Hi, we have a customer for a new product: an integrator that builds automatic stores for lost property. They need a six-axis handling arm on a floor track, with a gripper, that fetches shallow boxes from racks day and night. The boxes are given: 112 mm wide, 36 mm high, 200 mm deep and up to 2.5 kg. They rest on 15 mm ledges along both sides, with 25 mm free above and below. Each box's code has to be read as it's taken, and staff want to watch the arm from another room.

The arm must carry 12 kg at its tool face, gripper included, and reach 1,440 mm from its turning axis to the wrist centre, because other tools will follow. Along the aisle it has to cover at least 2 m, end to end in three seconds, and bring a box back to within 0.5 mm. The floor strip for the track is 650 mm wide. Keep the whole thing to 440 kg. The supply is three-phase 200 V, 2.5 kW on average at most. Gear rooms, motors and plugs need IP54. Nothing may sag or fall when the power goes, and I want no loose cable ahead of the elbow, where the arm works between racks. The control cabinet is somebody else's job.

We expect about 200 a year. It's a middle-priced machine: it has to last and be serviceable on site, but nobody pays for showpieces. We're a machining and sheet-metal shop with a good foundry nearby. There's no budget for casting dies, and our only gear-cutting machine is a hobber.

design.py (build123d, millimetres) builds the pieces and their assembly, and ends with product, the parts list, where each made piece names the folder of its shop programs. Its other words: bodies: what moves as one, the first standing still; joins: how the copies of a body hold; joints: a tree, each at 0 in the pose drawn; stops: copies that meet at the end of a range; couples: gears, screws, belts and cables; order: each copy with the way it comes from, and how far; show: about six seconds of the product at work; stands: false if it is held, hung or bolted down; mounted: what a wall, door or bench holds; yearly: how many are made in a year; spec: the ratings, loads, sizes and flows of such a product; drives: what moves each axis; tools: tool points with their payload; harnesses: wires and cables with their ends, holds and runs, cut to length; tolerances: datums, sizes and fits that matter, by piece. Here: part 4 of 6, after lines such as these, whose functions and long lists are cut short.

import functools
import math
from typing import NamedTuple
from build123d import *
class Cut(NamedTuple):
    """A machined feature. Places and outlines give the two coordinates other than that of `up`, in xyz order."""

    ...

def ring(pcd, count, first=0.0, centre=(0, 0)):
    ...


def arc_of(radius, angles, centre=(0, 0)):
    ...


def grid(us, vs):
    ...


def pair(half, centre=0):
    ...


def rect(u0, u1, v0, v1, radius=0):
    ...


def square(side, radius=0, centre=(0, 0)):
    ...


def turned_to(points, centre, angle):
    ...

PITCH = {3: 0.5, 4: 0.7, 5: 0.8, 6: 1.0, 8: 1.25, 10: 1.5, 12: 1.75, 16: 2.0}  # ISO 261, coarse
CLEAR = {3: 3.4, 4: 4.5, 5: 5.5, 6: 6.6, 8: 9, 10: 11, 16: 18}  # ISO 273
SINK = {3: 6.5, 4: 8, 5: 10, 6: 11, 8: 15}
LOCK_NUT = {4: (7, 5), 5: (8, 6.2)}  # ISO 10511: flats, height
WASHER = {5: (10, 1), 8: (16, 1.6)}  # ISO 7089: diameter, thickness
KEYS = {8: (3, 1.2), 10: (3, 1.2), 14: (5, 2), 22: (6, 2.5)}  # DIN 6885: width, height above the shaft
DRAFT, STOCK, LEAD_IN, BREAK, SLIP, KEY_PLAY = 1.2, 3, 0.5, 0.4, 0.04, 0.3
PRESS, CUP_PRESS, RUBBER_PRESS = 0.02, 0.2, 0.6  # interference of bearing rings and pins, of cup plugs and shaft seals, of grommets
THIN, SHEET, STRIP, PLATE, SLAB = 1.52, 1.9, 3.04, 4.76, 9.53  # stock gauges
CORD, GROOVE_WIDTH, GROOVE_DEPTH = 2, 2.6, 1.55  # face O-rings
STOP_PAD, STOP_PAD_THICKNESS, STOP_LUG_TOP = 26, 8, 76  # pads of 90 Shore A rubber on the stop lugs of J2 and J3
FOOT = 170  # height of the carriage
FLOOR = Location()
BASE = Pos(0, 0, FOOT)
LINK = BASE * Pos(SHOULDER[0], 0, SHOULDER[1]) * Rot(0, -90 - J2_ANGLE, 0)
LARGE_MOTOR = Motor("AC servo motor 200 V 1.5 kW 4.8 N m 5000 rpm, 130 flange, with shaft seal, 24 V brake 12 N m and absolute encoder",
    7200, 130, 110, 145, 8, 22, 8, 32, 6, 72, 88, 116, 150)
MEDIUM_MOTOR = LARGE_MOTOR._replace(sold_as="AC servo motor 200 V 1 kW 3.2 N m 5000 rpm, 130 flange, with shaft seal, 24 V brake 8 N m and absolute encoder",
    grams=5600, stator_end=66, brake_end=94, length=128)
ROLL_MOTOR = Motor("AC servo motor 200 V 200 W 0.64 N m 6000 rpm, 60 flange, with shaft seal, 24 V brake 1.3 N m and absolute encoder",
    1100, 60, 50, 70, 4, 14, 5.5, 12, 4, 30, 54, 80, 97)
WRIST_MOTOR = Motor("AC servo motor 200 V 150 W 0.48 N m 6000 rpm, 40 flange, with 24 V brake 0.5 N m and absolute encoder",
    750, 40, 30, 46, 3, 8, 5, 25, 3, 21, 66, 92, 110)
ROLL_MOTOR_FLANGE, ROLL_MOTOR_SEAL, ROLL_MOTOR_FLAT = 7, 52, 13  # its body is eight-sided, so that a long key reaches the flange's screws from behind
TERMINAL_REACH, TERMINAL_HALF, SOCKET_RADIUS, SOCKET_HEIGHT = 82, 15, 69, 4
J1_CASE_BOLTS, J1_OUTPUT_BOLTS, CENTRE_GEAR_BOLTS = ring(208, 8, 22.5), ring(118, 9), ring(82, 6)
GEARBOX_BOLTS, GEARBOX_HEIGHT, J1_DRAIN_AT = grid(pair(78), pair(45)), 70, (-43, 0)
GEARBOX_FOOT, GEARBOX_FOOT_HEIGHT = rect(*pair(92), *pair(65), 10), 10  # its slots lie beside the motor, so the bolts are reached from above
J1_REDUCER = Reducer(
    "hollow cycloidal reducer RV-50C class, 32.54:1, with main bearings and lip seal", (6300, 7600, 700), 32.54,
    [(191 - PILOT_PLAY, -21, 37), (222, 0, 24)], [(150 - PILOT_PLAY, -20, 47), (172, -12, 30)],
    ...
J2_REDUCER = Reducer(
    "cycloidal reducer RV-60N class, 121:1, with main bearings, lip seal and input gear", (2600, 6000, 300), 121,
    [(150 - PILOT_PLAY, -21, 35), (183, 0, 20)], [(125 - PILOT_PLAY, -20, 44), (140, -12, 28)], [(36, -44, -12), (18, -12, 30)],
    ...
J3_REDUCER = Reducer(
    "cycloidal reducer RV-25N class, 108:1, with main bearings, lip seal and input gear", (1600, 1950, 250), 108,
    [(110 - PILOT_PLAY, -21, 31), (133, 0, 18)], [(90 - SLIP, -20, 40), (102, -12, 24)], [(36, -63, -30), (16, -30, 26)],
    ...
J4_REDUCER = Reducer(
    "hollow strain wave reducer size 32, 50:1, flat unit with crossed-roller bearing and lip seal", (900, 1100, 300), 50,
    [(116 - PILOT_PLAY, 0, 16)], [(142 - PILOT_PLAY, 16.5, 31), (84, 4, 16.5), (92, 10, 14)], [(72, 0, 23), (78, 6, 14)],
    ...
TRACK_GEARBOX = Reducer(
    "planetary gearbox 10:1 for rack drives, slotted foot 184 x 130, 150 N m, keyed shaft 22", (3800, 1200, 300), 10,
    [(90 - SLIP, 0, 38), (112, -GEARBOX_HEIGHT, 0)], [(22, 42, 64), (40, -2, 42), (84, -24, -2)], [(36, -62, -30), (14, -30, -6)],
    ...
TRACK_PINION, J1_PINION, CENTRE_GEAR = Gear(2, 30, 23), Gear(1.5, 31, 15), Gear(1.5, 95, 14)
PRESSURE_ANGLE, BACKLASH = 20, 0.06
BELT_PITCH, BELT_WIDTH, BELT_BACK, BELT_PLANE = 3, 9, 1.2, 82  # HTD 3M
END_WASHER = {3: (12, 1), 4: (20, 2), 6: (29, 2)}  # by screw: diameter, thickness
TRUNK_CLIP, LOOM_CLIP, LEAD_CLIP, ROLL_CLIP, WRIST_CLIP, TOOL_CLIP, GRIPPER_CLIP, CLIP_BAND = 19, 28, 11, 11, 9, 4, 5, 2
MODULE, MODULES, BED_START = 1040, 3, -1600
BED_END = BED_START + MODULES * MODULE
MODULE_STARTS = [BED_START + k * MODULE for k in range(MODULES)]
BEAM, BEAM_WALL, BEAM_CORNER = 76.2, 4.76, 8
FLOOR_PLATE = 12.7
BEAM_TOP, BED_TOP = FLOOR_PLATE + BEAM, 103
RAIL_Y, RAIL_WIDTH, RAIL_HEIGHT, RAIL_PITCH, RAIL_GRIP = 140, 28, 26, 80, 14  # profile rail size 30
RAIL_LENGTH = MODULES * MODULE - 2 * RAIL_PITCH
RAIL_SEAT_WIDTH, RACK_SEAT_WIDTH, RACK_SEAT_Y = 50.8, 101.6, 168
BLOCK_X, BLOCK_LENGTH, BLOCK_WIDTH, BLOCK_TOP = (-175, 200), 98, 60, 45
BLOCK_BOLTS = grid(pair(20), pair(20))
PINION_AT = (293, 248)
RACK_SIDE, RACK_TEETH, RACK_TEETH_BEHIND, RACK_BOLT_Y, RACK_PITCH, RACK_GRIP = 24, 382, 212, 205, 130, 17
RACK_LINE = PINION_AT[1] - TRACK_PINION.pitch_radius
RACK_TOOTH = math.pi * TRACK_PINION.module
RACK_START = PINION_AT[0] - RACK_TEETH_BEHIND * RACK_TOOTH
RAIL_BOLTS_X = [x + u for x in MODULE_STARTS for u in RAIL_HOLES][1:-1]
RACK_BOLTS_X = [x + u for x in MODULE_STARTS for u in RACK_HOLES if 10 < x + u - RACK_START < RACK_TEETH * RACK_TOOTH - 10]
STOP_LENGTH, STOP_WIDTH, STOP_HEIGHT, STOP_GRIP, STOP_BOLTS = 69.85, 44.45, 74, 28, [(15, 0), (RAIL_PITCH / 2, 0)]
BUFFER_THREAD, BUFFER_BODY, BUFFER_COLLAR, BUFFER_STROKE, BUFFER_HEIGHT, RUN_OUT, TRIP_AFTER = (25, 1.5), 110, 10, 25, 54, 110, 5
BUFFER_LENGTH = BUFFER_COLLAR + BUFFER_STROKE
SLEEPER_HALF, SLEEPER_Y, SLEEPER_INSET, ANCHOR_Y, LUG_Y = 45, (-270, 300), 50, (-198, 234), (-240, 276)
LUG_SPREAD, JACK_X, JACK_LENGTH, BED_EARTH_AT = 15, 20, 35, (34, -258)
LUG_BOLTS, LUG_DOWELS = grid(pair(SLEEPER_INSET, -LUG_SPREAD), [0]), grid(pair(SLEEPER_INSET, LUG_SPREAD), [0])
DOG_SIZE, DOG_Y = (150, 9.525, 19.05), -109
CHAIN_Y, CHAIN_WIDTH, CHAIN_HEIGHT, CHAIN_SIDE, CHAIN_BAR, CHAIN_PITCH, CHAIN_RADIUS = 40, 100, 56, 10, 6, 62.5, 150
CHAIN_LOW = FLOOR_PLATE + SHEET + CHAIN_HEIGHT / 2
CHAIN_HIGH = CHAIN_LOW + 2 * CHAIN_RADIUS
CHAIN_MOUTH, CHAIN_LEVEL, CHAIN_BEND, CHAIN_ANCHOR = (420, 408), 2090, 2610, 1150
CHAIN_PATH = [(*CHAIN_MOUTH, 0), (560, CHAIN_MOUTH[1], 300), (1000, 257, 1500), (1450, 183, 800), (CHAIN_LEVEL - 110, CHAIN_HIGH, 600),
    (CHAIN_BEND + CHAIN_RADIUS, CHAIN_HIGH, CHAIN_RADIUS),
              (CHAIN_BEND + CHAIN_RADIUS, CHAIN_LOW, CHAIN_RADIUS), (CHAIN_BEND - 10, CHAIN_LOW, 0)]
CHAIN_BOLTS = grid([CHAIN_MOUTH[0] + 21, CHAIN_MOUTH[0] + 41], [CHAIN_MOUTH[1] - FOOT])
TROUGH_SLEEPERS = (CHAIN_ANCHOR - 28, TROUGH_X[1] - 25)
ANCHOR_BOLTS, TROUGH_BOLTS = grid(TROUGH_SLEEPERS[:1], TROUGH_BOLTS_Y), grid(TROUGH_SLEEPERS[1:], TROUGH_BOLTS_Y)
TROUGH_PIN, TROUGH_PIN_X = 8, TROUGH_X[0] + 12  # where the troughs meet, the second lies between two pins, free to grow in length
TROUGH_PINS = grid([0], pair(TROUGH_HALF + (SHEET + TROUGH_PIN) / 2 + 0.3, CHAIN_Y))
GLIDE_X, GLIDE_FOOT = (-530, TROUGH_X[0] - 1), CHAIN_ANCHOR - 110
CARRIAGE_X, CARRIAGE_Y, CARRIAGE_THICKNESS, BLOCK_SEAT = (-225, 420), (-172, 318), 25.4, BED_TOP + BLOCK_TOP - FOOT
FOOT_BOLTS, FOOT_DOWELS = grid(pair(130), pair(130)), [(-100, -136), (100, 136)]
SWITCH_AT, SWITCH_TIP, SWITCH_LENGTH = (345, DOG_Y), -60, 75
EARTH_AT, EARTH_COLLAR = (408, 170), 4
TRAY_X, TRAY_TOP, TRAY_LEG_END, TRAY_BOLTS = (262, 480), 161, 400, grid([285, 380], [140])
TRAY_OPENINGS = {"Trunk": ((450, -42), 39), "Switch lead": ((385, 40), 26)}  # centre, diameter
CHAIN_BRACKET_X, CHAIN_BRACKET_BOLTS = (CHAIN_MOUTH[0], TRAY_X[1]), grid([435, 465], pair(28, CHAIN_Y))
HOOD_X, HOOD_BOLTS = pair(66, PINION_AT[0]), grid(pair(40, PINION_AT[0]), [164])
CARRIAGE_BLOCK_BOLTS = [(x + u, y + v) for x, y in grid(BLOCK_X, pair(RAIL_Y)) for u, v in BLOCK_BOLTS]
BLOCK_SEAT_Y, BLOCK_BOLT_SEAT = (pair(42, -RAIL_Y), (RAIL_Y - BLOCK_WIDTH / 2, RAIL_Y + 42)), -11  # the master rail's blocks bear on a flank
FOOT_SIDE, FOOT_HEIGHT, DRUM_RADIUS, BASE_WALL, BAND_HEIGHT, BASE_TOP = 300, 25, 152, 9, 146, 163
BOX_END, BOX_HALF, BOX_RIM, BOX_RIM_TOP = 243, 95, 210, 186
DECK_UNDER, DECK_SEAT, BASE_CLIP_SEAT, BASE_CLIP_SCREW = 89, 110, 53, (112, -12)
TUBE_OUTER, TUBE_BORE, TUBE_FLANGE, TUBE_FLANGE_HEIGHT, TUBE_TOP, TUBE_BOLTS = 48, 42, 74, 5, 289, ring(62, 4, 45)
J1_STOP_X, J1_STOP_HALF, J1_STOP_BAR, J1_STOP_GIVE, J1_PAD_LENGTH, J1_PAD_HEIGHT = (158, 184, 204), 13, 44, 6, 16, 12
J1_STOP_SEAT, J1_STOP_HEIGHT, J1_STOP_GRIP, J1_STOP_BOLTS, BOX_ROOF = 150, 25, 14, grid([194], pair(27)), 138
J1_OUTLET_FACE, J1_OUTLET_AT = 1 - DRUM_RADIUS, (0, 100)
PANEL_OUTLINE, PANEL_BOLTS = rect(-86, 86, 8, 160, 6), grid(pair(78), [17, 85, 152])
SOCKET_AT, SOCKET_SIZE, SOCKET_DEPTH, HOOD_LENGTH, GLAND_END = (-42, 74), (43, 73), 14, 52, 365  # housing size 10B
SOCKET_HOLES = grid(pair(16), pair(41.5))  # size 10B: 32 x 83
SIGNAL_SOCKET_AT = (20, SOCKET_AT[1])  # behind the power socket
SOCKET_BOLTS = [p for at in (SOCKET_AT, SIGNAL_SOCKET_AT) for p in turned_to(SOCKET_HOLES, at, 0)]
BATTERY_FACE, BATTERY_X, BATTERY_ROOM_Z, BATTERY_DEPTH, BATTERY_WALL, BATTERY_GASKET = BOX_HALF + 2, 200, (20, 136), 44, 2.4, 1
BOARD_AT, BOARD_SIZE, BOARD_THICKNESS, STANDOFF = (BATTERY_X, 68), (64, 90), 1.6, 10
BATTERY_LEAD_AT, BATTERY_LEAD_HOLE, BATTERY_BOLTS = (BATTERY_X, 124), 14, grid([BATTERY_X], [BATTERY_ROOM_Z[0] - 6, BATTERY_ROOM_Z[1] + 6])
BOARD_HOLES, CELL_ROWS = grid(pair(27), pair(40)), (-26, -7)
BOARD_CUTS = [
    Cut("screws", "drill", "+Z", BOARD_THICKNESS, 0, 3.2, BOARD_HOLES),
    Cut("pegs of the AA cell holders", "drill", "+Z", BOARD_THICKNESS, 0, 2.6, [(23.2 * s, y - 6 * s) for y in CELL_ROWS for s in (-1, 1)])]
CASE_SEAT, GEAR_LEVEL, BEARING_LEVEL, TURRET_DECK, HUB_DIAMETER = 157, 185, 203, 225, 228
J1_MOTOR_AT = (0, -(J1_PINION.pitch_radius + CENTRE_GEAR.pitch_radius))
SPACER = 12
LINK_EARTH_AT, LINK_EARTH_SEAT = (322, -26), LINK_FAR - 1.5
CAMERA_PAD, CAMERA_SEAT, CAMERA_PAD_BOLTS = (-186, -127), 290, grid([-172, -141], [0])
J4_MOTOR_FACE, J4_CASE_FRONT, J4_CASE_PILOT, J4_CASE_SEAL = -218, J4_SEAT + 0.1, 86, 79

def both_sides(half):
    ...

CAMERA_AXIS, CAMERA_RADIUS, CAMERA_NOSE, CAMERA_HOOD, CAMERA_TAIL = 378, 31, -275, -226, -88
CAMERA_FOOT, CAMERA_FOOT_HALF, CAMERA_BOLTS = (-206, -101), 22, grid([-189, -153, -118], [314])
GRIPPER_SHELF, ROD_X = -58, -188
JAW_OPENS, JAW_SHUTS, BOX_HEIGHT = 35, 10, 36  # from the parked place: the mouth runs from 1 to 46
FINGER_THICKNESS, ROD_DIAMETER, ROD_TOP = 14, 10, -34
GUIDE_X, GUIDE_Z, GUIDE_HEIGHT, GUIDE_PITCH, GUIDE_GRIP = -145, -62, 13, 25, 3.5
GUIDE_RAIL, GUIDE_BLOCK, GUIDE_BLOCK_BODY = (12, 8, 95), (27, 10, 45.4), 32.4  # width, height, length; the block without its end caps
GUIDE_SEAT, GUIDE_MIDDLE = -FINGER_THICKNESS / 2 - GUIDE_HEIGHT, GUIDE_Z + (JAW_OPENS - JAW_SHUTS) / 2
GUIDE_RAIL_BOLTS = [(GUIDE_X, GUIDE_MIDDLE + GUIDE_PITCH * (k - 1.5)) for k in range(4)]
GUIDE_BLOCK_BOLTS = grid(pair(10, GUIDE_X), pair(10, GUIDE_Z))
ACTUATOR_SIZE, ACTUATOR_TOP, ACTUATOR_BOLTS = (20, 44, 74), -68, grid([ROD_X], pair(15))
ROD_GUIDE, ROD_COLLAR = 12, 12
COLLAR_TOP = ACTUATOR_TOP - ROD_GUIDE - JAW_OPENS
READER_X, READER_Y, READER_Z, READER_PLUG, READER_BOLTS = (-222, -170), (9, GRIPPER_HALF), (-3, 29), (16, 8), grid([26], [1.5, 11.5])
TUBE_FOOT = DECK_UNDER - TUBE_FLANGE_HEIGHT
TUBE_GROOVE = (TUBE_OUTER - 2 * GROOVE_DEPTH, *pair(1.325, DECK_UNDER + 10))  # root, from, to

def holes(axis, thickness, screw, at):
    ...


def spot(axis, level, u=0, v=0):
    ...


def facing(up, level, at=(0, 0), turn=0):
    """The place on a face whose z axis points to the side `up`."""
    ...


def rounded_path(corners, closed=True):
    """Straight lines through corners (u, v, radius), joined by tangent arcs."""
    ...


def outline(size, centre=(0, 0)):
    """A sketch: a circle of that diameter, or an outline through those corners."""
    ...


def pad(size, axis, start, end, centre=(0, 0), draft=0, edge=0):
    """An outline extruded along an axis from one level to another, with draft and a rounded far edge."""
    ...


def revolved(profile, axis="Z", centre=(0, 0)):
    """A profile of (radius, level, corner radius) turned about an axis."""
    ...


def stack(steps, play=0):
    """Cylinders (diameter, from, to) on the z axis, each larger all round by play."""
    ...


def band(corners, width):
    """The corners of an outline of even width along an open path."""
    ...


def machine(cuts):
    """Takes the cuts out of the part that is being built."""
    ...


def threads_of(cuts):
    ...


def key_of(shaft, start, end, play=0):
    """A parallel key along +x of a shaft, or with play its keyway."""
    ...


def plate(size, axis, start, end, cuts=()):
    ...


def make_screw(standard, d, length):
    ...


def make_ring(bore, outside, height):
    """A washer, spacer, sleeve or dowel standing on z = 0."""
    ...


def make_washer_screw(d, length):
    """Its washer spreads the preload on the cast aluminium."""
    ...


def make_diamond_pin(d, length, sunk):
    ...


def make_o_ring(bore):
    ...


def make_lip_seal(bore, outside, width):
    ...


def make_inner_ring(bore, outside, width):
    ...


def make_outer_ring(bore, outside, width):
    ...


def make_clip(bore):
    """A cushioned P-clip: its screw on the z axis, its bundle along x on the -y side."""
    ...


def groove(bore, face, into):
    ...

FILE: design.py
def sockets(motor):
    """Mouth and way out of a motor's power and encoder sockets."""
    if motor is ROLL_MOTOR:
        return [((11, y, -motor.length), (0, 0, -1)) for y in (-6, 6)]
    levels = (14 - motor.brake_end, 15 - motor.length)
    if motor is WRIST_MOTOR:
        return [((motor.flange / 2, 0, z), (1, 0, 0)) for z in (levels[0], 9 - motor.length)]
    return [((SOCKET_RADIUS, TERMINAL_HALF + SOCKET_HEIGHT, z), (0, 1, 0)) for z in levels]


def terminal(motor, which):
    """The terminal box and socket of a large motor, or the sunk socket of a small one."""
    mouth, out = sockets(motor)[which]
    on = Plane(mouth, x_dir=(0, 1, 0) if motor is WRIST_MOTOR else (1, 0, 0), z_dir=out)
    if motor.flange > 100:
        add(pad(rect(30, TERMINAL_REACH, *pair(TERMINAL_HALF), 5), "Z", *pair(13, mouth[2])))
        extrude(on * outline((20, 15)[which]), amount=SOCKET_HEIGHT, dir=-Vector(out))
    else:
        extrude(on * outline(rect(-7.5, 7.5, -4, 4)), amount=0.5, dir=-Vector(out), mode=Mode.SUBTRACT)


def motor_body(motor, corner):
    """The section of a small motor behind its flange."""
    half = motor.flange / 2
    eight_sided = both_sides([(ROLL_MOTOR_FLAT, -half, corner), (half, -ROLL_MOTOR_FLAT, corner), (half, ROLL_MOTOR_FLAT, corner), (ROLL_MOTOR_FLAT, half, corner)])
    return eight_sided if motor is ROLL_MOTOR else square(motor.flange, corner)

@functools.cache
def make_stator(motor):
    large, bolts = motor.flange > 100, ring(motor.pcd, 4, 45)
    with BuildPart() as stator:
        if large:
            add(pad(square(motor.flange, 18), "Z", 0, -12))
            add(pad(118, "Z", -12, -motor.stator_end, edge=3))
            add([Rot(0, 0, a) * pad(rect(55, 63, -2, 2), "Z", -12, 8 - motor.stator_end) for a in range(0, 360, 10)])
            add(pad(motor.pilot - SLIP, "Z", 0, 6))
            groove(motor.pilot + 4, 0, -1)
            machine([Cut("bolts", "drill", "+Z", 0, -12, CLEAR[motor.screw], bolts)])
        else:
            add(pad(motor_body(motor, 4), "Z", 0, -motor.stator_end))
            add(pad(motor.pilot - SLIP, "Z", 0, 2.5))
            machine(motor_taps(motor))
        if motor is ROLL_MOTOR:
            add(pad(square(motor.flange, 4), "Z", 0, -ROLL_MOTOR_FLANGE))
            groove(ROLL_MOTOR_SEAL, 0, -1)
            machine([Cut("bolts", "drill", "+Z", 0, -ROLL_MOTOR_FLANGE, CLEAR[motor.screw], bolts)])
        add(stack(rotor_steps(motor), 0.04), mode=Mode.SUBTRACT)
        add(stack([(motor.rotor + 1, 8 - motor.stator_end, -8)]), mode=Mode.SUBTRACT)  # air gap
    return stator.part


def motor_taps(motor):
    return [Cut("bolts", "tap", "+Z", 0, -8, motor.screw, ring(motor.pcd, 4, 45))] if motor is WRIST_MOTOR else []


def rotor_steps(motor):
    return [(motor.shaft + 6, -10, motor.shoulder), (motor.rotor, 9 - motor.stator_end, -9), (motor.shaft, -motor.brake_end - 8, -9)]


def shaft_tap(motor):
    return [Cut("end screw", "tap", "+Z", motor.shaft_end, motor.shaft_end - 2.5 * motor.end_screw, motor.end_screw)]


@functools.cache
def make_rotor(motor):
    with BuildPart() as rotor:
        add(stack([*rotor_steps(motor), (motor.shaft - SLIP / 2, motor.shoulder, motor.shaft_end)]))
        add(key_of(motor.shaft, motor.shoulder + 0.5, motor.shaft_end - 0.5))
        machine(shaft_tap(motor))
    return rotor.part


@functools.cache
def make_brake(motor):
    with BuildPart() as brake:
        if motor.flange > 100:
            add(pad(110, "Z", -motor.stator_end, -motor.brake_end, edge=4))
            add([pad(9, "Z", -motor.stator_end, -motor.brake_end - 3, at) for at in ring(100, 6, 30)])
        else:
            add(pad(motor_body(motor, 7), "Z", -motor.stator_end, -motor.brake_end))
        if motor is not ROLL_MOTOR:
            terminal(motor, 0)
        add(stack(rotor_steps(motor), 0.04), mode=Mode.SUBTRACT)
    return brake.part


@functools.cache
def make_encoder(motor):
    with BuildPart() as encoder:
        if motor.flange > 100:
            add(pad(86, "Z", -motor.brake_end, -motor.length, draft=3, edge=6))
            add(pad(rect(-26, 22, -20, 20, 3), "Z", -motor.length, 1 - motor.length), mode=Mode.SUBTRACT)  # recess of the rating plate
        else:
            add(pad(motor_body(motor, 9), "Z", -motor.brake_end, -motor.length, edge=1))
        for which in (0, 1) if motor is ROLL_MOTOR else (1,):
            terminal(motor, which)
        add(stack(rotor_steps(motor), 0.3), mode=Mode.SUBTRACT)
    return encoder.part


def make_reducer_case(unit):
    with BuildPart() as case:
        add(stack(unit.case))
        if unit is TRACK_GEARBOX:
            add([pad(GEARBOX_FOOT, "Z", -GEARBOX_FOOT_HEIGHT, 0), pad(square(MEDIUM_MOTOR.flange, 18), "Z", -GEARBOX_HEIGHT, -57)])
        add(stack(unit.output, 0.04), mode=Mode.SUBTRACT)
        add(stack(unit.input, 0.04), mode=Mode.SUBTRACT)
        if unit.rings:
            add(stack([(unit.output[0][0] + 0.08, unit.case[0][1], 0)]), mode=Mode.SUBTRACT)
            groove(unit.rings[0], 0, 1)
        if unit is J4_REDUCER:
            groove(J4_CASE_SEAL, 0, 1)
        machine(unit.case_cuts)
    return case.part


def make_reducer_output(unit):
    with BuildPart() as output:
        add(stack(unit.output))
        if unit is TRACK_GEARBOX:
            add(key_of(*unit.output[0]))
        add(stack(unit.input, 0.04), mode=Mode.SUBTRACT)
        if unit.rings:
            groove(unit.rings[1], unit.output[0][2], -1)
        machine(unit.output_cuts)
    return output.part


def make_reducer_input(unit):
    diameter, start, end = unit.input[0]
    with BuildPart() as member:
        add(stack(unit.input))
        if diameter in KEYS:
            add(key_of(diameter, start + 0.5, end))
        if unit in (J2_REDUCER, J3_REDUCER, TRACK_GEARBOX):  # keyed socket for the motor's shaft
            floor = start + LARGE_MOTOR.shaft_end - LARGE_MOTOR.shoulder + 0.5
            add([stack([(LARGE_MOTOR.shaft, start, floor)]), key_of(LARGE_MOTOR.shaft, start, floor, KEY_PLAY)], mode=Mode.SUBTRACT)
        machine(unit.input_cuts)
    return member.part


def pulley_radius(teeth):
    return teeth * BELT_PITCH / (2 * math.pi) - 0.38


@functools.cache
def make_pulley(teeth, shaft, hub):
    """A flanged, keyed HTD 3M pulley about the belt's middle on z = 0, its hub reaching down to -hub."""
    radius, half = pulley_radius(teeth), BELT_WIDTH / 2 + 0.3
    with BuildPart() as pulley:
        with BuildSketch():
            Circle(radius)
            with PolarLocations(radius - 0.2, teeth):
                Circle(0.9, mode=Mode.SUBTRACT)
        extrude(amount=half, both=True)
        add(stack([(2 * radius + 3, -5.5, -half), (2 * radius - 3, half, 5.5), (shaft + 8, -hub, 0)]))
        add([stack([(shaft, -hub, 5.5)]), key_of(shaft, -hub, 5.5, 0.2)], mode=Mode.SUBTRACT)
    return pulley.part


def make_belt(motor_at, drive_teeth, driven_teeth):
    """A toothed belt drawn by its back"""
    span, heading = math.hypot(*motor_at), math.degrees(math.atan2(motor_at[1], motor_at[0]))
    large, small = pulley_radius(driven_teeth), pulley_radius(drive_teeth)
    wrap = math.degrees(math.acos((large - small) / span))
    with BuildPart() as belt:
        with BuildSketch(Plane.XZ):
            for grow, mode in ((BELT_BACK, Mode.ADD), (0, Mode.SUBTRACT)):
                driven = arc_of(large + grow, (heading + wrap, heading + 180, heading - wrap))
                drive = arc_of(small + grow, (heading - wrap, heading, heading + wrap), motor_at)
                with BuildLine():
                    ThreePointArc(*driven)
                    Line(driven[2], drive[0])
                    ThreePointArc(*drive)
                    Line(drive[2], driven[0])
                make_face(mode=mode)
        extrude(amount=BELT_WIDTH / 2, both=True)
    return belt.part


def rail_section(play):
    half, top = RAIL_WIDTH / 2 + play, RAIL_HEIGHT + play
    side = [(half, 0), (half, 7 + play), (half - 4, 11 + play), (half - 4, 15 - play), (half, 19 - play), (half, top - 3), (half - 3, top)]
    return side + [(-y, z) for y, z in side[::-1]]


def make_rail():
    start = BED_START + RAIL_PITCH
    return plate(rail_section(0), "X", start, start + RAIL_LENGTH, [
        Cut("bolts", "drill", "+Z", RAIL_HEIGHT, 0, CLEAR[8], grid(RAIL_BOLTS_X, [0])),
        Cut("heads", "sink", "+Z", RAIL_HEIGHT, RAIL_GRIP, 14, grid(RAIL_BOLTS_X, [0]))])


BLOCK_CUTS = [Cut("bolts", "tap", "+Z", BLOCK_TOP, BLOCK_TOP - 11, 8, BLOCK_BOLTS)]


def make_rail_block():
    with BuildPart() as block:
        add(pad(rect(*pair(BLOCK_WIDTH / 2), 6, BLOCK_TOP), "X", -35, 35))
        add(pad(rect(*pair(BLOCK_WIDTH / 2 - 1), 6.5, BLOCK_TOP - 2, 3), "X", *pair(BLOCK_LENGTH / 2)))
        add(pad(rail_section(0.03), "X", *pair(BLOCK_LENGTH / 2)), mode=Mode.SUBTRACT)
        machine(BLOCK_CUTS)
    return block.part


def make_rack():
    m, lean = TRACK_PINION.module, math.tan(math.radians(PRESSURE_ANGLE))
    tip, root, half = RACK_LINE + m, RACK_LINE - 1.25 * m, RACK_TOOTH / 4 + BACKLASH
    tooth = [(half - 1.25 * m * lean, root), (half + m * lean, tip), (RACK_TOOTH - half - m * lean, tip), (RACK_TOOTH - half + 1.25 * m * lean, root)]
    end, bolts = RACK_START + RACK_TEETH * RACK_TOOTH, grid(RACK_BOLTS_X, [RACK_BOLT_Y])
    with BuildPart() as rack:
        with BuildSketch():
            Polygon((RACK_START, root), (RACK_START, tip - RACK_SIDE), (end, tip - RACK_SIDE), (end, root),
                    *[(RACK_START + k * RACK_TOOTH + x, y) for k in range(RACK_TEETH) for x, y in tooth][::-1], align=None)
        extrude(amount=RACK_SIDE)
        machine([*holes("Z", RACK_SIDE, 6, bolts), Cut("heads", "sink", "+Z", RACK_SIDE, RACK_GRIP, SINK[6], bolts)])
    return rack.part


def make_buffer(diameter, height, stud):
    return revolved([(0, -12), (stud / 2, -12), (stud / 2, 0), (diameter / 2, 0), (diameter / 2 - 1, height, 3), (0, height)])


def make_track_buffer():
    """Body, rod and button as one piece, the rod run out"""
    return stack([(BUFFER_THREAD[0], -BUFFER_BODY, 0), (8, 0, BUFFER_STROKE), (20, BUFFER_STROKE - 4, BUFFER_STROKE)])


def chain_links(corners):
    """Side plates, joining webs and crossbars of the drag chain along a path."""
    path, inner = rounded_path(corners, closed=False), CHAIN_WIDTH / 2 - CHAIN_SIDE
    stations = [(k + 0.5) * CHAIN_PITCH / path.length for k in range(int(path.length / CHAIN_PITCH))]
    links = [Pos(path @ t) * Rot(0, 0, math.degrees(math.atan2((path % t).Y, (path % t).X))) for t in stations]
    top = CHAIN_HEIGHT / 2
    with BuildPart() as link:
        add(pad(rect(*pair(CHAIN_PITCH / 2 - 12), -top, top), "Z", *pair(CHAIN_WIDTH / 2)))
        add(pad(rect(-40, 40, -40, 40), "Z", *pair(inner)), mode=Mode.SUBTRACT)
        add([pad(rect(-14, 14, *pair(CHAIN_BAR / 2, s * (top - CHAIN_BAR / 2))), "Z", *pair(inner)) for s in (-1, 1)])
    with BuildPart() as chain:
        web = band(corners, CHAIN_HEIGHT - 6)
        add([pad(web, "Z", s * (inner + 1), s * (CHAIN_WIDTH / 2 - 2)) for s in (-1, 1)] + [place * link.part for place in links])
    return Pos(0, CHAIN_Y, 0) * Plane.XZ.location * chain.part


CHAIN_CUTS = [Cut("end link", "tap through", up, CHAIN_Y + s * CHAIN_WIDTH / 2, CHAIN_Y + s * (CHAIN_WIDTH / 2 - CHAIN_SIDE),
    6, turned_to(CHAIN_BOLTS, (0, FOOT), 0)) for up, s in (("+Y", 1), ("-Y", -1))]


def make_drag_chain_upper_run():
    with BuildPart() as run:
        add(chain_links(CHAIN_PATH))
        machine(CHAIN_CUTS)
    return run.part


def make_drag_chain_lower_run():
    floor = FLOOR_PLATE + SHEET
    with BuildPart() as run:
        add(chain_links([(CHAIN_ANCHOR - 12, CHAIN_LOW), CHAIN_PATH[-1][:2]]))
        add(pad(rect(CHAIN_ANCHOR - 50, CHAIN_ANCHOR + 20, *pair(CHAIN_WIDTH / 2, CHAIN_Y)), "Z", floor, floor + 3))
        add([pad(rect(CHAIN_ANCHOR - 50, CHAIN_ANCHOR - 8, *pair(CHAIN_SIDE / 2, y)), "Z", floor, floor + CHAIN_HEIGHT, edge=2)
            for y in pair((CHAIN_WIDTH - CHAIN_SIDE) / 2, CHAIN_Y)])  # the end link's side plates carry the glide on to the shelf
        machine([Cut("anchor", "drill", "+Z", floor + 3, floor, CLEAR[6], ANCHOR_BOLTS)])
    return run.part


def make_chain_cable_clamp():
    return plate(rect(*pair(CHAIN_WIDTH / 2 - CHAIN_SIDE), *pair(CHAIN_HEIGHT / 2 - CHAIN_BAR)), "X", -8, 8, [Cut("cables", "drill", "+X", 8, -8, 30.5)])


def make_overtravel_switch():
    return stack([(12, 0, SWITCH_LENGTH)])


def make_nut(thread, flats, height):
    with BuildPart() as nut:
        with BuildSketch():
            RegularPolygon(flats / 2, 6, major_radius=False)
            Circle(thread / 2, mode=Mode.SUBTRACT)
        extrude(amount=height)
    return nut.part


def make_earth_stud():
    with BuildPart() as stud:
        add([stack([(6, -8, 14)]), make_nut(6, 13, EARTH_COLLAR)])
    return stud.part


def socket_outline(grow, radius):
    return rect(*pair(SOCKET_SIZE[0] / 2 + grow), *pair(SOCKET_SIZE[1] / 2 + grow), radius)


def make_base_socket():
    """Bulkhead housing of the heavy-duty connector, with its two locking levers."""
    with BuildPart() as socket:
        add(pad(rect(*pair(SOCKET_SIZE[0] / 2), -46.5, 46.5, 4), "Z", 0, 4))
        add(pad(socket_outline(0, 4), "Z", 4, SOCKET_DEPTH))
        for s in (-1, 1):
            add(pad([(s * 35, 6), (s * 41, 6, 2), (s * 41, 36, 6), (s * 49, 54, 2), (s * 45, 56, 1), (s * 36.5, 37, 2), (s * 36.5, 14), (s * 35, 14)],
                "X", -9, 9))
        add(pad(socket_outline(-4.5, 2), "Z", 0, SOCKET_DEPTH), mode=Mode.SUBTRACT)
        machine(holes("Z", 4, 4, SOCKET_HOLES))
    return socket.part


def make_socket_insert():
    return plate(socket_outline(-4.5, 2), "Z", -12, 6)


def make_base_plug():
    length = GLAND_END - BOX_END - STRIP
    with BuildPart() as plug:
        add(pad(socket_outline(-4.5, 2), "Z", 6, SOCKET_DEPTH))
        add(pad(socket_outline(0, 6), "Z", SOCKET_DEPTH, HOOD_LENGTH, edge=5))
        add([pad(26, "X", 0, s * (SOCKET_SIZE[0] / 2 + 2), (0, 31), edge=1) for s in (-1, 1)])
        add(stack([(36, HOOD_LENGTH, 72), (32, 72, length)]))
        add([pad(arc_of(21, range(0, 360, 60)), "Z", z, z + 12) for z in (72, 90, length - 12)])
    return plug.part


def make_battery_board():
    return plate(rect(*pair(BOARD_SIZE[0] / 2), *pair(BOARD_SIZE[1] / 2)), "Z", 0, BOARD_THICKNESS, BOARD_CUTS)


def pillar_cuts(d, length):
    return [Cut("screw", "tap", "+Z", length, length - 2 * d, d)]


def make_pillar(d, length):
    with BuildPart() as pillar:
        add([pad(arc_of(d, range(0, 360, 60)), "Z", 0, length), stack([(d, -d - 2, 0)])])
        machine(pillar_cuts(d, length))
    return pillar.part


def make_grease_nipple():
    with BuildPart() as nipple:
        add(revolved([(0, -8), (4, -8), (4, 44), (2.5, 48), (3.3, 51, 1), (2, 54), (0, 54)]))
        add(pad(arc_of(5.8, range(0, 360, 60)), "Z", 0, 42))
    return nipple.part


CAMERA_CUTS = [Cut("bracket", "tap", up, s * CAMERA_FOOT_HALF, s * (CAMERA_FOOT_HALF - 10), 5, CAMERA_BOLTS) for up, s in (("+Y", 1), ("-Y", -1))]


def make_camera():
    centre = (0, CAMERA_AXIS)
    with BuildPart() as camera:
        add(pad(square(2 * CAMERA_RADIUS, 24, centre), "X", CAMERA_HOOD, CAMERA_TAIL, edge=8))
        add(pad(rect(*CAMERA_FOOT, *pair(CAMERA_FOOT_HALF), 3), "Z", CAMERA_SEAT + 10, CAMERA_AXIS - 10))
        add(pad(52, "Y", -40, 40, (CAMERA_HOOD - 14, CAMERA_AXIS + 4)), mode=Mode.SUBTRACT)
        add(pad(54, "X", CAMERA_HOOD, CAMERA_HOOD + 20, centre), mode=Mode.SUBTRACT)
        add([pad(rect(-180, CAMERA_TAIL + 10, *pair(8, CAMERA_AXIS - 1), 8), "Y", s * 40, s * (CAMERA_RADIUS - 2)) for s in (-1, 1)], mode=Mode.SUBTRACT)
        add(pad(14, "X", CAMERA_TAIL - 1, CAMERA_TAIL + 6, centre))
        machine(CAMERA_CUTS)
    return camera.part


def make_camera_lens():
    with BuildPart() as lens:
        add(revolved([(0, CAMERA_NOSE + 2), (11, CAMERA_NOSE + 2), (12, CAMERA_NOSE), (16, CAMERA_NOSE, 2), (27, CAMERA_NOSE + 20, 14),
            (27, CAMERA_HOOD + 20), (0, CAMERA_HOOD + 20)], "X", (0, CAMERA_AXIS)))
        add(pad(10, "Z", CAMERA_AXIS, CAMERA_AXIS + 35, (CAMERA_NOSE + 27, 0), edge=2))
    return lens.part


READER_CUTS = [Cut("screws", "tap", "+X", READER_X[1], READER_X[1] - 7, 4, READER_BOLTS)]
ACTUATOR_CUTS = [Cut("screws", "tap", "+Z", ACTUATOR_TOP, ACTUATOR_TOP - 8, 4, ACTUATOR_BOLTS)]
ROD_CUTS = [Cut("screw", "tap", "+Z", ROD_TOP, ROD_TOP - 10, 5, [(ROD_X, 0)])]
GUIDE_BLOCK_CUTS = [Cut("screws", "tap", "+Y", GUIDE_SEAT + GUIDE_HEIGHT, GUIDE_SEAT + GUIDE_HEIGHT - 3.5, 3, GUIDE_BLOCK_BOLTS)]


def make_code_reader():
    with BuildPart() as reader:
        add(pad(rect(*READER_X, *READER_Z, 2), "Y", *READER_Y))
        add(pad(rect(READER_Y[0] + 4, READER_Y[1] - 4, READER_Z[0] + 6, READER_Z[1] - 6, 4), "X", READER_X[0], READER_X[0] + 1), mode=Mode.SUBTRACT)
        add(pad(10, "X", READER_X[1], READER_X[1] + 9, READER_PLUG))
        machine(READER_CUTS)
    return reader.part


def make_jaw_actuator():
    with BuildPart() as case:
        add(pad(rect(*pair(ACTUATOR_SIZE[0] / 2, ROD_X), *pair(ACTUATOR_SIZE[1] / 2), 3), "Z", ACTUATOR_TOP, ACTUATOR_TOP - ACTUATOR_SIZE[2]))
        add(pad(ROD_DIAMETER + 0.06, "Z", ACTUATOR_TOP, ACTUATOR_TOP - ROD_GUIDE, (ROD_X, 0)), mode=Mode.SUBTRACT)
        add(pad(square(ROD_COLLAR + 0.06, 0, (ROD_X, 0)), "Z", COLLAR_TOP + JAW_OPENS, COLLAR_TOP - ROD_COLLAR - JAW_SHUTS), mode=Mode.SUBTRACT)
        machine(ACTUATOR_CUTS)
    return case.part


def make_jaw_actuator_rod():
    with BuildPart() as rod:
        add(pad(ROD_DIAMETER, "Z", ROD_TOP, COLLAR_TOP, (ROD_X, 0)))
        add(pad(square(ROD_COLLAR, 0, (ROD_X, 0)), "Z", COLLAR_TOP, COLLAR_TOP - ROD_COLLAR))
        machine(ROD_CUTS)
    return rod.part


def guide_section(play):
    half, top = GUIDE_RAIL[0] / 2 + play, GUIDE_RAIL[1] + play
    side = [(half, 0), (half, 4 + play), (half - 1, 5 + play), (half - 1, 6 - play), (half, 7 - play), (half, top)]
    return [(GUIDE_X + x, GUIDE_SEAT + y) for x, y in side + [(-x, y) for x, y in side[::-1]]]


def make_jaw_rail():
    top = GUIDE_SEAT + GUIDE_RAIL[1]
    return plate(guide_section(0), "Z", *pair(GUIDE_RAIL[2] / 2, GUIDE_MIDDLE), [
        Cut("bolts", "drill", "+Y", top, GUIDE_SEAT, 3.5, GUIDE_RAIL_BOLTS), Cut("heads", "sink", "+Y", top, GUIDE_SEAT + GUIDE_GRIP, 6, GUIDE_RAIL_BOLTS)])


def make_jaw_block():
    (width, height, length), top = GUIDE_BLOCK, GUIDE_SEAT + GUIDE_HEIGHT
    with BuildPart() as block:
        add(pad(rect(*pair(width / 2, GUIDE_X), top - height, top), "Z", *pair(GUIDE_BLOCK_BODY / 2, GUIDE_Z)))
        add(pad(rect(*pair(width / 2 - 0.5, GUIDE_X), top - height, top - 0.5, 1), "Z", *pair(length / 2, GUIDE_Z)))
        add(pad(guide_section(0.01), "Z", *pair(length / 2, GUIDE_Z)), mode=Mode.SUBTRACT)
        machine(GUIDE_BLOCK_CUTS)
    return block.part


# ================================================================ list of pieces: what each is, which body carries it, and where its copies stand
PIECES, PLACES, SHAPES, BODIES = {}, {}, {}, {}
WHITE, BLACK, GREY, ZINC, BRIGHT = "#f2f3ee paint", "black paint", "dark grey paint", "zinc steel", "steel"
MILD, DC01, GEAR_STEEL, WROUGHT, CAST_ALLOY = "mild steel S235", "steel DC01", "case-hardening steel 16MnCr5", "aluminium 6061-T6", "aluminium A356"
PREHARDENED = "wear steel 450 HB"
# Link, elbow housing, forearm and wrist housing are ordered from the foundry in temper T6, which has no step of its own in their process sheets
# Screws that spin come with a locking patch. All others on carriage and arm that have no lock nut are set with medium thread lock,
# and grease plugs with thread sealant. Covers, hatch, connector panel and the pilot of J4's gear case go on with liquid gasket
LOCKED = ", thread lock"


def every(*names):
    return [f"{name}-{k + 1}" for name in names for k in range(len(PLACES[name]))]


def enter(name, body, places, entry):
    """`body` carries all copies, or is a list with a body for each."""
    PIECES[name], PLACES[name] = entry, places if isinstance(places, list) else [places]
    for k, copy in enumerate(every(name)):
        BODIES.setdefault(body if isinstance(body, str) else body[k], []).append(copy)


def made(name, body, places, material, finish, **more):
    enter(name, body, places, {"folder": name.lower().replace(" ", "_"), "material": material, "finish": finish, **more})


def bought(name, body, places, sold_as, maker, *sizes, **more):
    SHAPES[name] = functools.partial(maker, *sizes)
    enter(name, body, places, {"bought": sold_as, **more})


def copies(name, shape=None):
    shape = SHAPES[name]() if shape is None else shape
    return [place * shape for place in PLACES[name]]


def on(frame, up, level, points=((0, 0),), turn=0):
    return [frame * facing(up, level, at, turn) for at in points]


def screws(name, body, places, sold_as, finish=ZINC):
    standard, size = sold_as.split(" M")
    bought(name, body, places, sold_as, make_screw, standard, *map(int, size.split("x")), finish=finish)


def washer_screws(name, body, seats, d, length):
    bought(name, body, [seat * Pos(0, 0, WASHER[d][1]) for seat in seats], f"socket head screw M{d} x {length}, 12.9, with captive washer (ISO 10644)",
        make_washer_screw, d, length, material="steel", finish="blackened steel", threads=male(d, -WASHER[d][1], -length))


def lock_nuts(name, body, places, thread):
    bought(name, body, places, f"ISO10511 M{thread}", make_nut, thread, *LOCK_NUT[thread])


def o_ring(name, body, place, bore):
    bought(name, body, place, f"ORING {bore}x{CORD}", make_o_ring, bore, material="rubber NBR", finish="black rubber")


def lip_seal(name, body, place, size):
    bought(name, body, place, "radial shaft seal {} x {} x {}".format(*size), make_lip_seal, *size, material="rubber NBR", finish="black rubber", grams=18)


def bearing(name, inner, outer, place, sold_as, size, grams):
    for part, body, maker in (("inner ring", inner, make_inner_ring), ("outer ring", outer, make_outer_ring)):
        bought(f"{name} {part}", body, place, sold_as + " {} x {} x {}".format(*size), maker, *size,
            material="bearing steel 100Cr6", finish=BRIGHT, grams=grams / 2)


def motor(axis, body, place, kind, screw, phase=0):
    """A motor's four members and flange bolts, and its O-ring where it closes a gear room."""
    members = (("stator", body, make_stator, 0.52, motor_taps(kind)), ("rotor", f"{axis} rotor", make_rotor, 0.24, shaft_tap(kind)),
        ("brake", body, make_brake, 0.18, []), ("encoder", body, make_encoder, 0.06, []))
    for part, carrier, maker, share, taps in members:
        bought(f"{axis} motor {part}", carrier, place * Rot(0, 0, phase if part == "rotor" else 0), kind.sold_as, maker, kind,
               material="steel", finish=BRIGHT if part == "rotor" else BLACK, grams=round(kind.grams * share), threads=threads_of(taps))
    bolts = ring(kind.pcd, 4, 45)
    if kind.flange > 100:
        o_ring(f"{axis} motor O-ring", body, place * Pos(0, 0, -GROOVE_DEPTH / 2), kind.pilot + 4)
        screws(f"{axis} motor screw", body, on(place, "-Z", -12, bolts), screw)
    elif kind is ROLL_MOTOR:
        o_ring(f"{axis} motor O-ring", body, place * Pos(0, 0, -GROOVE_DEPTH / 2), ROLL_MOTOR_SEAL)
        screws(f"{axis} motor screw", body, on(place, "-Z", -ROLL_MOTOR_FLANGE, bolts), screw)
    else:
        screws(f"{axis} motor screw", body, on(place, "+Z", STRIP, bolts), screw)


def reducer(axis, bodies, place, unit, turns=(0, 0, 0)):
    members = (("case", make_reducer_case, unit.case_cuts), ("output", make_reducer_output, unit.output_cuts), ("input", make_reducer_input, unit.input_cuts))
    for (part, maker, cuts), body, grams, turn in zip(members, bodies, unit.grams, turns):
        bought(f"{axis} reducer {part}", body, place * Rot(0, 0, turn), unit.sold_as, maker, unit, material="steel",
            finish="blackened steel" if part == "case" else BRIGHT, grams=grams, threads=threads_of(cuts))
    if unit.rings:
        o_ring(f"{axis} case O-ring", bodies[0], place * Pos(0, 0, GROOVE_DEPTH / 2), unit.rings[0])
        o_ring(f"{axis} output O-ring", bodies[1], place * Pos(0, 0, unit.output[0][2] - GROOVE_DEPTH / 2), unit.rings[1])


def shaft_end(name, body, place, screw, across=None):
    """The washer and screw that draw a keyed wheel against its shoulder."""
    d = int(screw.split(" M")[1][0])
    diameter, thickness = across or END_WASHER[d][0], END_WASHER[d][1]
    bought(f"{name} washer", body, place, f"shaft end washer {CLEAR[d]} x {diameter} x {thickness}", make_ring,
        CLEAR[d], diameter, thickness, material="steel", finish=ZINC)
    screws(f"{name} screw" + LOCKED, body, place * Pos(0, 0, thickness), screw)


def clips(name, body, places, bore, screw="ISO4762 M5x10", through=0):
    """On sheet, the screw goes `through` so much into a lock nut."""
    bought(name, body, places, f"cushioned P-clip DIN 3016, {bore} mm", make_clip, bore, material="steel", finish="black rubber", grams=bore / 2 + 3)
    screws(f"{name} screw", body, [place * Pos(0, 0, CLIP_BAND) for place in places], screw)
    if through:
        lock_nuts(f"{name} nut", body, [place * facing("-Z", -through) for place in places], 5)


def grommet(name, body, place, cable, seat, width):
    bought(name, body, place, f"split cable grommet {seat} for {cable} mm cable", make_ring, cable,
        seat + RUBBER_PRESS, width, material="rubber NBR", finish="black rubber")


def on_lug(frame, centre, seat, side):
    heading, radius, across = seat
    return frame * Pos(spot("Y", STOP_LUG_TOP - STOP_PAD / 2, *centre)) * Rot(0, -heading, 0) * facing("+Z" if side > 0 else "-Z", across, (radius, 0))


def spacers(name, body, places, length=SPACER):
    bought(name, body, places, f"spacer sleeve 5.5 x 12 x {length}", make_ring, CLEAR[5], 12, length, material="steel", finish=ZINC)


def pillars(name, body, places, d, length):
    bought(name, body, places, f"hexagon pillar M{d} x {length}, male-female", make_pillar, d, length, material="brass", finish="brass",
        threads=male(d, 0, -d - 2) + threads_of(pillar_cuts(d, length)))


def dowels(name, body, places, d, length, sunk):
    """A round dowel, and a diamond pin that is relieved toward it."""
    toward = (places[1].inverse() * places[0]).position
    bought(f"{name} dowel", body, places[0], f"ISO2338 {d}x{length}", make_ring, 0, d, length)
    bought(f"{name} diamond pin", body, places[1] * Rot(0, 0, math.degrees(math.atan2(toward.Y, toward.X))), f"diamond locating pin {d} x {length}",
        make_diamond_pin, d, length, sunk, material="steel", finish=BRIGHT)


def male(d, start, end, pitch=None):
    return [{"male": True, "d": d, "pitch": pitch or PITCH[d], "from": [0, 0, start], "to": [0, 0, end]}]


def female(*sizes):
    return [{**thread, "male": False} for thread in male(*sizes)]


# ---- track bed
SLEEPERS_X = [x + u for x in MODULE_STARTS for u in (SLEEPER_INSET, MODULE - SLEEPER_INSET)]
END_STOPS = [Pos(x, y, BED_TOP) * Rot(0, 0, turn) for x, turn in ((BED_START, 0), (BED_END, 180)) for y in pair(RAIL_Y)]
RAIL, CHAIN = "profile rail guide size 30 with blocks", "plastic energy chain (drag chain) 80 x 44, R150"
made("Sleeper", "bed", [Pos(x, 0, 0) for x in SLEEPERS_X], MILD, GREY)
made("Bed beam", "bed", [Pos(x, y, FLOOR_PLATE + BEAM / 2) for x, y in grid(MODULE_STARTS, (-RAIL_Y, RACK_SEAT_Y))], MILD, GREY)
made("Rail seat", "bed", [Pos(x, -RAIL_Y, BEAM_TOP) for x in MODULE_STARTS], MILD, GREY)
made("Rack seat", "bed", [Pos(x, RACK_SEAT_Y, BEAM_TOP) for x in MODULE_STARTS], MILD, GREY)
TRAVEL = (BED_START + STOP_LENGTH + BUFFER_LENGTH - CARRIAGE_X[0], BED_END - STOP_LENGTH - BUFFER_LENGTH - CARRIAGE_X[1])
WORKING_TRAVEL = (TRAVEL[0] + RUN_OUT, TRAVEL[1] - RUN_OUT)
made("Overtravel dog", "bed", [Pos(SWITCH_AT[0] + x + s * (TRIP_AFTER + DOG_SIZE[0] / 2), DOG_Y, BEAM_TOP + DOG_SIZE[2] / 2)
    for s, x in zip((-1, 1), WORKING_TRAVEL)], MILD, GREY)
made("Joining lug", "bed", on(FLOOR, "+Z", FLOOR_PLATE, grid(MODULE_STARTS[1:], LUG_Y)), MILD, GREY)
screws("Lug screw", "bed", [p for lug in PLACES["Joining lug"] for p in on(lug, "+Z", SLAB, LUG_BOLTS)], "ISO4762 M8x20")
bought("Lug dowel", "bed", [p for lug in PLACES["Joining lug"] for p in on(lug, "+Z", SLAB - 20, LUG_DOWELS)], "ISO2338 8x20", make_ring, 0, 8, 20)
JACKS = grid([x + JACK_X for x in SLEEPERS_X], ANCHOR_Y)
screws("Jack screw", "bed", on(FLOOR, "+Z", JACK_LENGTH, JACKS), f"ISO4026 M12x{JACK_LENGTH}")
bought("Jack nut", "bed", on(FLOOR, "+Z", FLOOR_PLATE, JACKS), "ISO4032 M12", make_nut, 12, 18, 10.8)
bought("Rail", "bed", on(FLOOR, "+Z", BED_TOP, grid([0], pair(RAIL_Y))), RAIL, make_rail, material="steel", finish=BRIGHT, grams=13230)
screws("Rail screw", "bed", on(FLOOR, "+Z", BED_TOP + RAIL_GRIP, grid(RAIL_BOLTS_X, pair(RAIL_Y))), "ISO4762 M8x25")
bought("Rack", "bed", Pos(0, 0, BED_TOP), "hardened rack module 2, 24 x 24 x 2400", make_rack, material="steel", finish="blackened steel", grams=9690)
screws("Rack screw", "bed", on(FLOOR, "+Z", BED_TOP + RACK_GRIP, grid(RACK_BOLTS_X, [RACK_BOLT_Y])), "ISO4762 M6x30")
made("End stop", "bed", END_STOPS, MILD, GREY)

screws("End stop screw", "bed", [p for stop in END_STOPS for p in on(stop, "+Z", STOP_GRIP, STOP_BOLTS)], "ISO4762 M8x40")
bought("Track buffer", "bed", [stop * facing("+X", STOP_LENGTH + BUFFER_COLLAR, (0, BUFFER_HEIGHT)) for stop in END_STOPS],
    "hydraulic shock absorber M25 x 1.5, stroke 25, 136 J", make_track_buffer,
    material="steel", finish="blackened steel", grams=260, threads=male(BUFFER_THREAD[0], 0, -BUFFER_BODY, BUFFER_THREAD[1]))
bought("Buffer nut", "bed", [stop * facing(up, x, (0, BUFFER_HEIGHT)) for stop in END_STOPS for up, x in (("+X", STOP_LENGTH), ("-X", 0))],
    "lock nut M25 x 1.5", make_nut, BUFFER_THREAD[0], 30, 8, material="steel", finish=ZINC, threads=female(BUFFER_THREAD[0], 0, 8, BUFFER_THREAD[1]))
made("Trough foot", "bed", [Pos(x, 0, 0) for x in (TROUGH_PIN_X, GLIDE_FOOT, *TROUGH_SLEEPERS)], MILD, GREY)
bought("Trough pin", "bed", on(PLACES["Trough foot"][0], "+Z", 1, TROUGH_PINS), f"ISO2338 {TROUGH_PIN}x30", make_ring, 0, TROUGH_PIN, 30)
made("Chain trough", "bed", Pos(0, 0, FLOOR_PLATE), "aluminium 5052-H32", GREY)
screws("Trough screw", "bed", on(FLOOR, "+Z", FLOOR_PLATE + SHEET, TROUGH_BOLTS), "ISO7380 M6x12")  # low heads, clear of the chain's bend
bought("Drag chain lower run", "bed", FLOOR, CHAIN, make_drag_chain_lower_run, material="PA6-GF30", finish="black plastic", grams=1400)
screws("Chain anchor screw", "bed", on(FLOOR, "+Z", FLOOR_PLATE + SHEET + 3, ANCHOR_BOLTS), "ISO4762 M6x12")

# ---- carriage and its drive
GEARBOX = BASE * facing("-Z", 0, PINION_AT)
TRACK_MOTOR = BASE * facing("-Z", GEARBOX_HEIGHT, PINION_AT)
TRACK_WHEEL = GEARBOX * Rot(0, 0, 90) * Pos(0, 0, TRACK_GEARBOX.output[0][1])
bought("Rail block", "carriage", on(FLOOR, "+Z", BED_TOP, grid(BLOCK_X, pair(RAIL_Y))), RAIL, make_rail_block,
    material="steel", finish=BRIGHT, grams=880, threads=threads_of(BLOCK_CUTS))
made("Carriage plate", "carriage", BASE, WROUGHT, GREY)
screws("Block screw", "carriage", on(BASE, "+Z", BLOCK_BOLT_SEAT, CARRIAGE_BLOCK_BOLTS), "ISO4762 M8x20")
reducer("Track", ("carriage", "track pinion", "Track rotor"), GEARBOX, TRACK_GEARBOX, (0, 90, 0))
washer_screws("Gearbox screw", "carriage", on(GEARBOX, "-Z", -GEARBOX_FOOT_HEIGHT, GEARBOX_BOLTS), 8, 30)
screws("Mesh screw", "carriage", on(BASE, "+Y", PINION_AT[1] + TRACK_GEARBOX.case[0][0] / 2 + 20, [(PINION_AT[0], -CARRIAGE_THICKNESS / 2)]), "ISO4026 M10x20")
motor("Track", "carriage", TRACK_MOTOR, MEDIUM_MOTOR, "ISO4762 M8x25")
made("Track pinion", "track pinion", TRACK_WHEEL, GEAR_STEEL, BRIGHT)
shaft_end("Track pinion", "track pinion", TRACK_WHEEL * Pos(0, 0, TRACK_PINION.width), "ISO4762 M6x16")
made("Drive hood", "carriage", BASE, DC01, BLACK)
screws("Hood screw", "carriage", on(BASE, "+Z", SHEET, HOOD_BOLTS), "ISO4762 M6x12")
made("Cable tray", "carriage", BASE, MILD, BLACK)
screws("Tray screw", "carriage", on(BASE, "+Z", PLATE, TRAY_BOLTS), "ISO4762 M6x16")
for lead, (centre, diameter) in TRAY_OPENINGS.items():
    grommet(f"{lead} grommet", "carriage", on(BASE, "+Z", TRAY_TOP - PLATE - 1, [centre]), diameter - 8, diameter, PLATE + 2)
made("Chain bracket", "carriage", BASE, MILD, BLACK)
screws("Chain bracket screw", "carriage", on(BASE, "+Z", TRAY_TOP + STRIP, CHAIN_BRACKET_BOLTS), "ISO4762 M5x16")
lock_nuts("Chain bracket nut", "carriage", on(BASE, "-Z", TRAY_TOP - PLATE, CHAIN_BRACKET_BOLTS), 5)
bought("Drag chain upper run", "carriage", FLOOR, CHAIN, make_drag_chain_upper_run, material="PA6-GF30", finish="black plastic", grams=3300,
    threads=threads_of(CHAIN_CUTS))  # its links are drawn as one piece that rides with the carriage
bought("Chain cable clamp", "carriage", [Pos(CHAIN_MOUTH[0] + CHAIN_PITCH / 2, CHAIN_Y, CHAIN_MOUTH[1]), Pos(CHAIN_LEVEL, CHAIN_Y, CHAIN_HIGH)],
    CHAIN, make_chain_cable_clamp,
       material="PA6-GF30", finish="black plastic", grams=40)
screws("Chain screw", "carriage", [p for up, s in (("+Y", 1), ("-Y", -1)) for p in on(BASE, up, CHAIN_Y + s * (CHAIN_WIDTH / 2 + STRIP), CHAIN_BOLTS)],
    "ISO4762 M6x12")
bought("Overtravel switch", "carriage", on(BASE, "+Z", SWITCH_TIP, [SWITCH_AT]), "inductive proximity switch M12, 4 mm, 24 V PNP NC", make_overtravel_switch,
       material="brass", finish="chrome", grams=35, threads=male(12, 5, SWITCH_LENGTH - 3, 1))
bought("Switch nut", "carriage", on(BASE, "+Z", 0, [SWITCH_AT]) + on(BASE, "-Z", -CARRIAGE_THICKNESS, [SWITCH_AT]),
    "sensor lock nut M12 x 1", make_nut, 12, 17, 4,
       material="brass", finish="chrome", threads=female(12, 0, 4, 1))
EARTH_STUDS = [Pos(SLEEPERS_X[-1], 0, FLOOR_PLATE) * Pos(*BED_EARTH_AT, 0), BASE * Pos(*EARTH_AT, 0), LINK * facing("+Y", LINK_EARTH_SEAT, LINK_EARTH_AT)]
EARTHED = ["bed", "carriage", "link"]
bought("Earth stud", EARTHED, EARTH_STUDS, "earth stud M6 with hexagon collar", make_earth_stud, material="brass",
    finish="brass", threads=male(6, 0, -8) + male(6, EARTH_COLLAR, 14))
bought("Earth nut", EARTHED, [stud * Pos(0, 0, EARTH_COLLAR + 1) for stud in EARTH_STUDS], "ISO4032 M6", make_nut, 6, 10, 5.2)

# ---- base and J1
PANEL_FACE = BOX_END + STRIP
SOCKET, SIGNAL_SOCKET = on(BASE, "+X", PANEL_FACE, [SOCKET_AT, SIGNAL_SOCKET_AT])
BOARD = BASE * facing("+Y", BATTERY_FACE + STANDOFF, BOARD_AT, 180)
CONNECTORS = {"Power": (SOCKET, "modular crimp insert with 9 contacts of 40 A, 12 of 10 A and leading earth, 690 V"),
              "Signal": (SIGNAL_SOCKET, "modular crimp insert with 50 contacts of 4 A and 17 of 10 A, 50 V")}
J1_UNIT, J1_MOTOR = BASE * facing("-Z", CASE_SEAT), BASE * facing("-Z", TURRET_DECK, J1_MOTOR_AT, 90)
made("Base", "carriage", BASE, "cast iron", WHITE)
dowels("Foot", "carriage", on(BASE, "+Z", -12, FOOT_DOWELS), 8, 24, 12)
bought("Foot washer", "carriage", on(BASE, "+Z", FOOT_HEIGHT, FOOT_BOLTS), "ISO7089 M16", make_ring, 17, 30, 3)
screws("Foot bolt", "carriage", on(BASE, "+Z", FOOT_HEIGHT + 3, FOOT_BOLTS), "ISO4762 M16x50")
reducer("J1", ("turret", "carriage", "J1 centre gear"), J1_UNIT, J1_REDUCER, (0, 0, 90))
screws("J1 output screw", "carriage", on(BASE, "-Z", DECK_UNDER, J1_OUTPUT_BOLTS), "ISO4762 M10x35")
screws("J1 drain plug", "carriage", on(BASE, "-X", J1_OUTLET_FACE + 1, [J1_OUTLET_AT]), "ISO4026 M16x12")
made("Cable tube", "carriage", BASE, "steel C45", BRIGHT)
o_ring("Tube O-ring", "carriage", BASE * Pos(0, 0, sum(TUBE_GROOVE[1:]) / 2), 45)
screws("Tube screw", "carriage", on(BASE, "-Z", TUBE_FOOT, TUBE_BOLTS), "ISO4762 M4x12")
made("J1 stop block", "carriage", BASE * Pos(0, 0, J1_STOP_SEAT), MILD, WHITE)
bought("J1 stop washer", "carriage", on(BASE, "+Z", J1_STOP_SEAT + J1_STOP_GRIP, J1_STOP_BOLTS), "ISO7089 M8", make_ring, 8.4, *WASHER[8])
screws("J1 stop screw", "carriage", on(BASE, "+Z", J1_STOP_SEAT + J1_STOP_GRIP + WASHER[8][1], J1_STOP_BOLTS), "ISO4762 M8x30")
made("J1 stop pad", "carriage", on(BASE, "+Z", J1_STOP_SEAT, grid([0], pair(J1_STOP_HALF + J1_PAD_LENGTH / 2))), "rubber NBR", "black rubber")
made("Connector panel", "carriage", BASE * Pos(BOX_END, 0, 0), MILD, WHITE)
screws("Panel screw", "carriage", on(BASE, "+X", PANEL_FACE, PANEL_BOLTS), "ISO4762 M4x10")
for circuit, (place, insert) in CONNECTORS.items():
    sold_as = f"heavy-duty bulkhead socket, size 10B, {insert}"
    bought(f"{circuit} socket", "carriage", place, sold_as, make_base_socket, material="aluminium A380", finish="#9a9a90 paint", grams=110)
    bought(f"{circuit} socket insert", "carriage", place, sold_as, make_socket_insert, material="PC", finish="grey plastic", grams=70)
    bought(f"{circuit} plug", "carriage", place, f"heavy-duty hood plug with M32 gland, size 10B, {insert}", make_base_plug,
        material="aluminium A380", finish="#9a9a90 paint", grams=320)
screws("Socket screw", "carriage", on(BASE, "+X", PANEL_FACE + 4, SOCKET_BOLTS), "ISO4762 M4x14")
pillars("Board pillar", "carriage", on(BOARD, "+Z", -STANDOFF, BOARD_HOLES), 3, STANDOFF)
made("Battery board", "carriage", BOARD, "FR4", "green")
screws("Board screw", "carriage", on(BOARD, "+Z", BOARD_THICKNESS, BOARD_HOLES), "ISO7380 M3x6")
grommet("Battery lead grommet", "carriage", on(BASE, "-Y", BATTERY_FACE, [BATTERY_LEAD_AT]), 6, BATTERY_LEAD_HOLE, 8)
made("Battery gasket", "carriage", BASE * Pos(0, BATTERY_FACE, 0), "rubber NBR", "black rubber")
made("Battery cover", "carriage", BASE * Pos(0, BATTERY_FACE, 0), "PETG", "white plastic")
screws("Battery cover screw", "carriage", on(BASE, "+Y", BATTERY_FACE + BATTERY_DEPTH, BATTERY_BOLTS), "ISO4762 M4x50")
